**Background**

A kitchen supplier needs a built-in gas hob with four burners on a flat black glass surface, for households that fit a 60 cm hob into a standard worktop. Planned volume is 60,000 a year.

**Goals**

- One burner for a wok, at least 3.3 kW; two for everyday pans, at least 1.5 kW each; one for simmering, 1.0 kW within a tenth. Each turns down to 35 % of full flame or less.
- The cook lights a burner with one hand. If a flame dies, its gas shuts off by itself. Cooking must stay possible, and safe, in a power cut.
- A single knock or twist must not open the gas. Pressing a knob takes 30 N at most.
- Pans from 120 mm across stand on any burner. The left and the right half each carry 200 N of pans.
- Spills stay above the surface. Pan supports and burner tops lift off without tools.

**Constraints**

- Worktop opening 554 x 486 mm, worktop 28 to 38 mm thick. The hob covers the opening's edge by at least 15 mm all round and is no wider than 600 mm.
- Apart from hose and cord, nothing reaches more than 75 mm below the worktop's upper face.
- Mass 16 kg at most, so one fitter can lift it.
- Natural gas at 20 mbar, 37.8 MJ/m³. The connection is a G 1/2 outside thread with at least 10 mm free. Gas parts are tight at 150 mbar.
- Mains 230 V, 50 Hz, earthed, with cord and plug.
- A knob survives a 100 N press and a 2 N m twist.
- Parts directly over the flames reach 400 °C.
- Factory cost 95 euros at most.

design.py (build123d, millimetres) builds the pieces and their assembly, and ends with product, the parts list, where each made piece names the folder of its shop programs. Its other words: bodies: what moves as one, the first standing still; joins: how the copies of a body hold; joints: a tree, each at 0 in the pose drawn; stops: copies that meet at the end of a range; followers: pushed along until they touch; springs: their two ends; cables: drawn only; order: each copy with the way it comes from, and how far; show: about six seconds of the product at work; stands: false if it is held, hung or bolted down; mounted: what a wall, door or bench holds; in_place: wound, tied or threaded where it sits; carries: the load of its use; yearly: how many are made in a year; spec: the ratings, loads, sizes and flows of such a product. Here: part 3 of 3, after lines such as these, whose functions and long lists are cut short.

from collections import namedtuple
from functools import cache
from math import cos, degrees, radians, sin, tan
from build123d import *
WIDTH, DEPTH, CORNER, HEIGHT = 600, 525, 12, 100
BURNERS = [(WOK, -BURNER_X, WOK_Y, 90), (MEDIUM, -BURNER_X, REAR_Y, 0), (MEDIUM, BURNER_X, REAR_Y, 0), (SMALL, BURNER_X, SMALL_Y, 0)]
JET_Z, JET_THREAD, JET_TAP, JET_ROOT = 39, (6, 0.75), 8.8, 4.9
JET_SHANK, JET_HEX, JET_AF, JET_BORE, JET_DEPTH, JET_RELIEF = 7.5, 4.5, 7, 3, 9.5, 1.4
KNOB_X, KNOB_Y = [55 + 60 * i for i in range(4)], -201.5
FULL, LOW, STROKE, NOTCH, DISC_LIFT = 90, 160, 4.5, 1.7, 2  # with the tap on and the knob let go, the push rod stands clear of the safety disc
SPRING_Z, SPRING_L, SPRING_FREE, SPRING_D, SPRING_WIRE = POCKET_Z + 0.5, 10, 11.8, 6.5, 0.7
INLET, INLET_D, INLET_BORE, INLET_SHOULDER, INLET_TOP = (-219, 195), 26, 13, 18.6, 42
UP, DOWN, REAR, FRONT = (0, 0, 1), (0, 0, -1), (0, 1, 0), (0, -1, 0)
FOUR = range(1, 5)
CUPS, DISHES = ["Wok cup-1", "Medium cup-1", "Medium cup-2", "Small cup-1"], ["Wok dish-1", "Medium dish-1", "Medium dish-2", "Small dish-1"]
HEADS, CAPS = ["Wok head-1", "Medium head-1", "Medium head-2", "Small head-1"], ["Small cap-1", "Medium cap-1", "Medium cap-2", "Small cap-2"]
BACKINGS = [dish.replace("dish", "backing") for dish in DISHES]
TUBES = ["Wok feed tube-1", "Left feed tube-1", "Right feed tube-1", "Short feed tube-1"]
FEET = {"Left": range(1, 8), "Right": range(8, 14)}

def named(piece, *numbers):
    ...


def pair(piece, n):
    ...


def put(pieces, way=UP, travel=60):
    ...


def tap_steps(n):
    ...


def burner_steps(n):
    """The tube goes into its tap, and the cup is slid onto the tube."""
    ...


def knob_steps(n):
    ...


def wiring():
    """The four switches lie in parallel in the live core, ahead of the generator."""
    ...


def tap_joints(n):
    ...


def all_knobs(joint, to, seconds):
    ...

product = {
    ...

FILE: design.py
    "joins": [
        ["Glass tape-1", "Frame-1", "glue"], ["Glass-1", "Glass tape-1", "glue"], ["Worktop tape-1", "Frame-1", "glue"], ["Edge seal-1", "Glass-1", "glue"], ["Edge seal-1", "Frame-1", "glue"],
        *[[piece, "Gas rail-1", "solder"] for piece in ("Rail plug-1", "Rail bracket-1", "Rail bracket-2", "Gas inlet-1")], ["Inlet plate-1", "Gas inlet-1", "solder"],  # brazed by torch
        *[[f"Grate foot-{n}", other, how] for side, feet in FEET.items() for n in feet for other, how in ((f"{side} grate-1", "press"), ("Glass-1", "rests"))],
        *[[head, cup, "rests"] for head, cup in zip(HEADS, CUPS)],
        *[[cap, head, "rests"] for cap, head in zip(CAPS + ["Ring cap-1"], HEADS + HEADS[:1])],
        *[[olive, TUBES[n - 1], "crimp"] for n in FOUR for olive in pair("Olive", n)],
        *[[f"{a}-{n}", f"{b}-{n}", how] for n in FOUR for a, b, how in (
            ("Stop pin", "Spindle", "press"), ("Tap spigot", "Tap body", "press"), ("Saddle seal", "Tap body", "press"), ("Lead elbow", "Magnet unit", "press"),
            ("Knob skirt", "Spindle", "press"),  # its sprung jaws: pushed on, and pulled off for cleaning
            ("Knob ring", "Knob skirt", "clamp"), ("Knob grip", "Knob skirt", "glue"))],
        *[[f"Spindle seal-{n}", "Glass-1", "press"] for n in FOUR],
        *[[f"Grate stop-{n}", "Glass-1", "glue"] for n in range(1, 9)],  # with the silicone of the glass's edge
        *[[ball, f"Tap body-{n}", "press"] for n in FOUR for ball in pair("Bypass ball", n)],
        *[[f"Weld nut-{n}", f"Clamp angle-{n}", "weld"] for n in FOUR],  # projection welded
        *[[f"Clamp angle-{n}", "Tray-1", "weld"] for n in FOUR],  # spot welded to floor and wall
        ["Cord grip-1", "Tray-1", "snap"],
    ],
    "joints": [joint for n in FOUR for joint in tap_joints(n)],
    "stops": [stop for n in FOUR for stop in (
        {"joint": f"turn{n}", "at": 0, "between": [f"Stop pin-{n}", f"Tap cover-{n}"]}, {"joint": f"turn{n}", "at": LOW, "between": [f"Stop pin-{n}", f"Tap cover-{n}"]},
        {"joint": f"push{n}", "at": 0, "between": [f"Stop pin-{n}", f"Tap cover-{n}"]}, {"joint": f"push{n}", "at": STROKE, "between": [f"Push rod-{n}", f"Safety disc-{n}"]})],  # the disc then stands on its magnet
    "followers": [follower for n in FOUR for follower in (
        {"joint": f"safety{n}", "between": [f"Safety disc-{n}", f"Push rod-{n}"], "toward": -1}, {"joint": f"spark{n}", "between": [f"Switch button-{n}", f"Striker washer-{n}"], "toward": -1})],
    "springs": [{"copy": f"Tap spring-{n}", "from": [f"plug{n}", [x, KNOB_Y, SPRING_Z]], "to": [f"knob{n}", [x, KNOB_Y, SPRING_Z + SPRING_L]]} for n, x in zip(FOUR, KNOB_X)],
    "cables": wiring(),

    "order": [
        {"group": "rail", "steps": [{"put": ["Gas rail-1"]}, put("Rail bracket-1", (1, 0, 0), 420), put("Rail bracket-2", (1, 0, 0), 70), put("Rail plug-1", (1, 0, 0), 10), put("Gas inlet-1", REAR, 20), put("Inlet plate-1", DOWN, 25)]},
        *[step for n in FOUR for step in tap_steps(n)],
        {"group": "manifold", "steps": [{"put": ["@rail"]}, *[put(f"@tap {n}", REAR, 20) for n in FOUR], put(named("Saddle clamp", *FOUR), FRONT, 20), put(named("Saddle screw", *range(1, 9)), FRONT, 20)]},
        *[{"group": f"angle {n}", "steps": [{"put": [f"Clamp angle-{n}"]}, put(f"Weld nut-{n}")]} for n in FOUR],
        {"put": ["Tray-1"]}, *[put(f"@angle {n}") for n in FOUR], put("@manifold"), put(named("Bracket screw", 1, 2), FRONT, 15), put(named("Inlet screw", *FOUR), DOWN, 25),
        *[step for n in FOUR for step in burner_steps(n)], put(named("Lead elbow", *FOUR), DOWN, 15),
        put(["Spark generator-1", "Terminal block-1", "Cord grip-1", "Earth tag-1"]), put(named("Unit screw", *FOUR), DOWN, 15), put("Earth screw-1", DOWN, 15), put("Earth washer-1"), put("Earth nut-1"), put("Mains plug-1", (1, 0, 0), 40),
        put(BACKINGS), put(named("Dish seal", *range(5, 9))),
        {"group": "top", "steps": [{"put": ["Frame-1"]}, put("Glass tape-1"), put("Glass-1"), {"put": ["Edge seal-1"], "in_place": "poured"}, put(named("Grate stop", *range(1, 9))), put("Worktop tape-1", DOWN)]}, put("@top"),
        *[put(f"Frame screw-{n}", way, 40) for n, way in enumerate((FRONT, FRONT, REAR, REAR, (-1, 0, 0), (1, 0, 0)), 1)],
        put(named("Dish seal", *FOUR) + named("Spindle seal", *FOUR)), put(DISHES), put(named("Dish screw", *range(1, 9))),
        *[step for n in FOUR for step in knob_steps(n)],
        {"group": "wok", "steps": [{"put": HEADS[:1]}, put("Separator-1", DOWN, 30), put(named("Separator screw", *range(1, 6)), DOWN, 30)]}, put("@wok"), put(HEADS[1:]), put(CAPS + ["Ring cap-1"]),
        *[step for side, feet in FEET.items() for step in (
            {"group": side, "steps": [{"put": [f"{side} grate-1"]}, put(named("Grate foot", *feet), DOWN, 10)]}, put(f"@{side}"))],
        *[step for n in FOUR for step in (
            {"group": f"clamp {n}", "steps": [{"put": [f"Worktop clamp-{n}"]}, put(f"Jack screw-{n}", UP, 30)]}, put(f"@clamp {n}", DOWN, 40))],
        put(named("Clamp screw", *FOUR), DOWN, 40),
    ],
    "show": [all_knobs("push", STROKE, 0.6), all_knobs("turn", FULL, 1.2), {"light": True, "seconds": 0.6}, all_knobs("push", NOTCH + 0.05, 0.5),
             all_knobs("turn", LOW, 1.2), all_knobs("turn", 0, 1.5), all_knobs("push", 0, 0.4)],
    "carries": [{"on": ["Left grate-1"], "newtons": 200}, {"on": ["Right grate-1"], "newtons": 200}],

    "spec": {
        "size": [WIDTH, DEPTH, HEIGHT], "grams": 13500, "mates": [["Gas inlet-1", "G1/2"]], "volts": 230, "watts": 1,
        "work": [{"drive": "push1", "by": "finger", "out": "safety1", "travel": DISC_LIFT, "newtons": 2.5}],
        "loads": [{"in": "Gas rail-1", "bar": 0.15}, {"joint": "turn1", "newton_metres": 2}, {"joint": "push1", "newtons": 100}],
        "hot": {cap: 400 for cap in CAPS + ["Ring cap-1"]},
        "flows": [{"of": "gas", "bar": 0.02, "in": [*INLET, 2], "out": [x, y, JET_Z + JET_HEX - 0.5], "bore": b.jet - 0.1,
                   "open": {f"push{n}": STROKE, f"turn{n}": FULL}, "shut": {f"push{n}": 0, f"turn{n}": 0}} for n, (b, x, y, _) in zip(FOUR, BURNERS)],
    },
    "stands": False,
    "mounted": ["Frame-1"],  # it lies on the worktop on its tape, and the four clamps draw it down
}
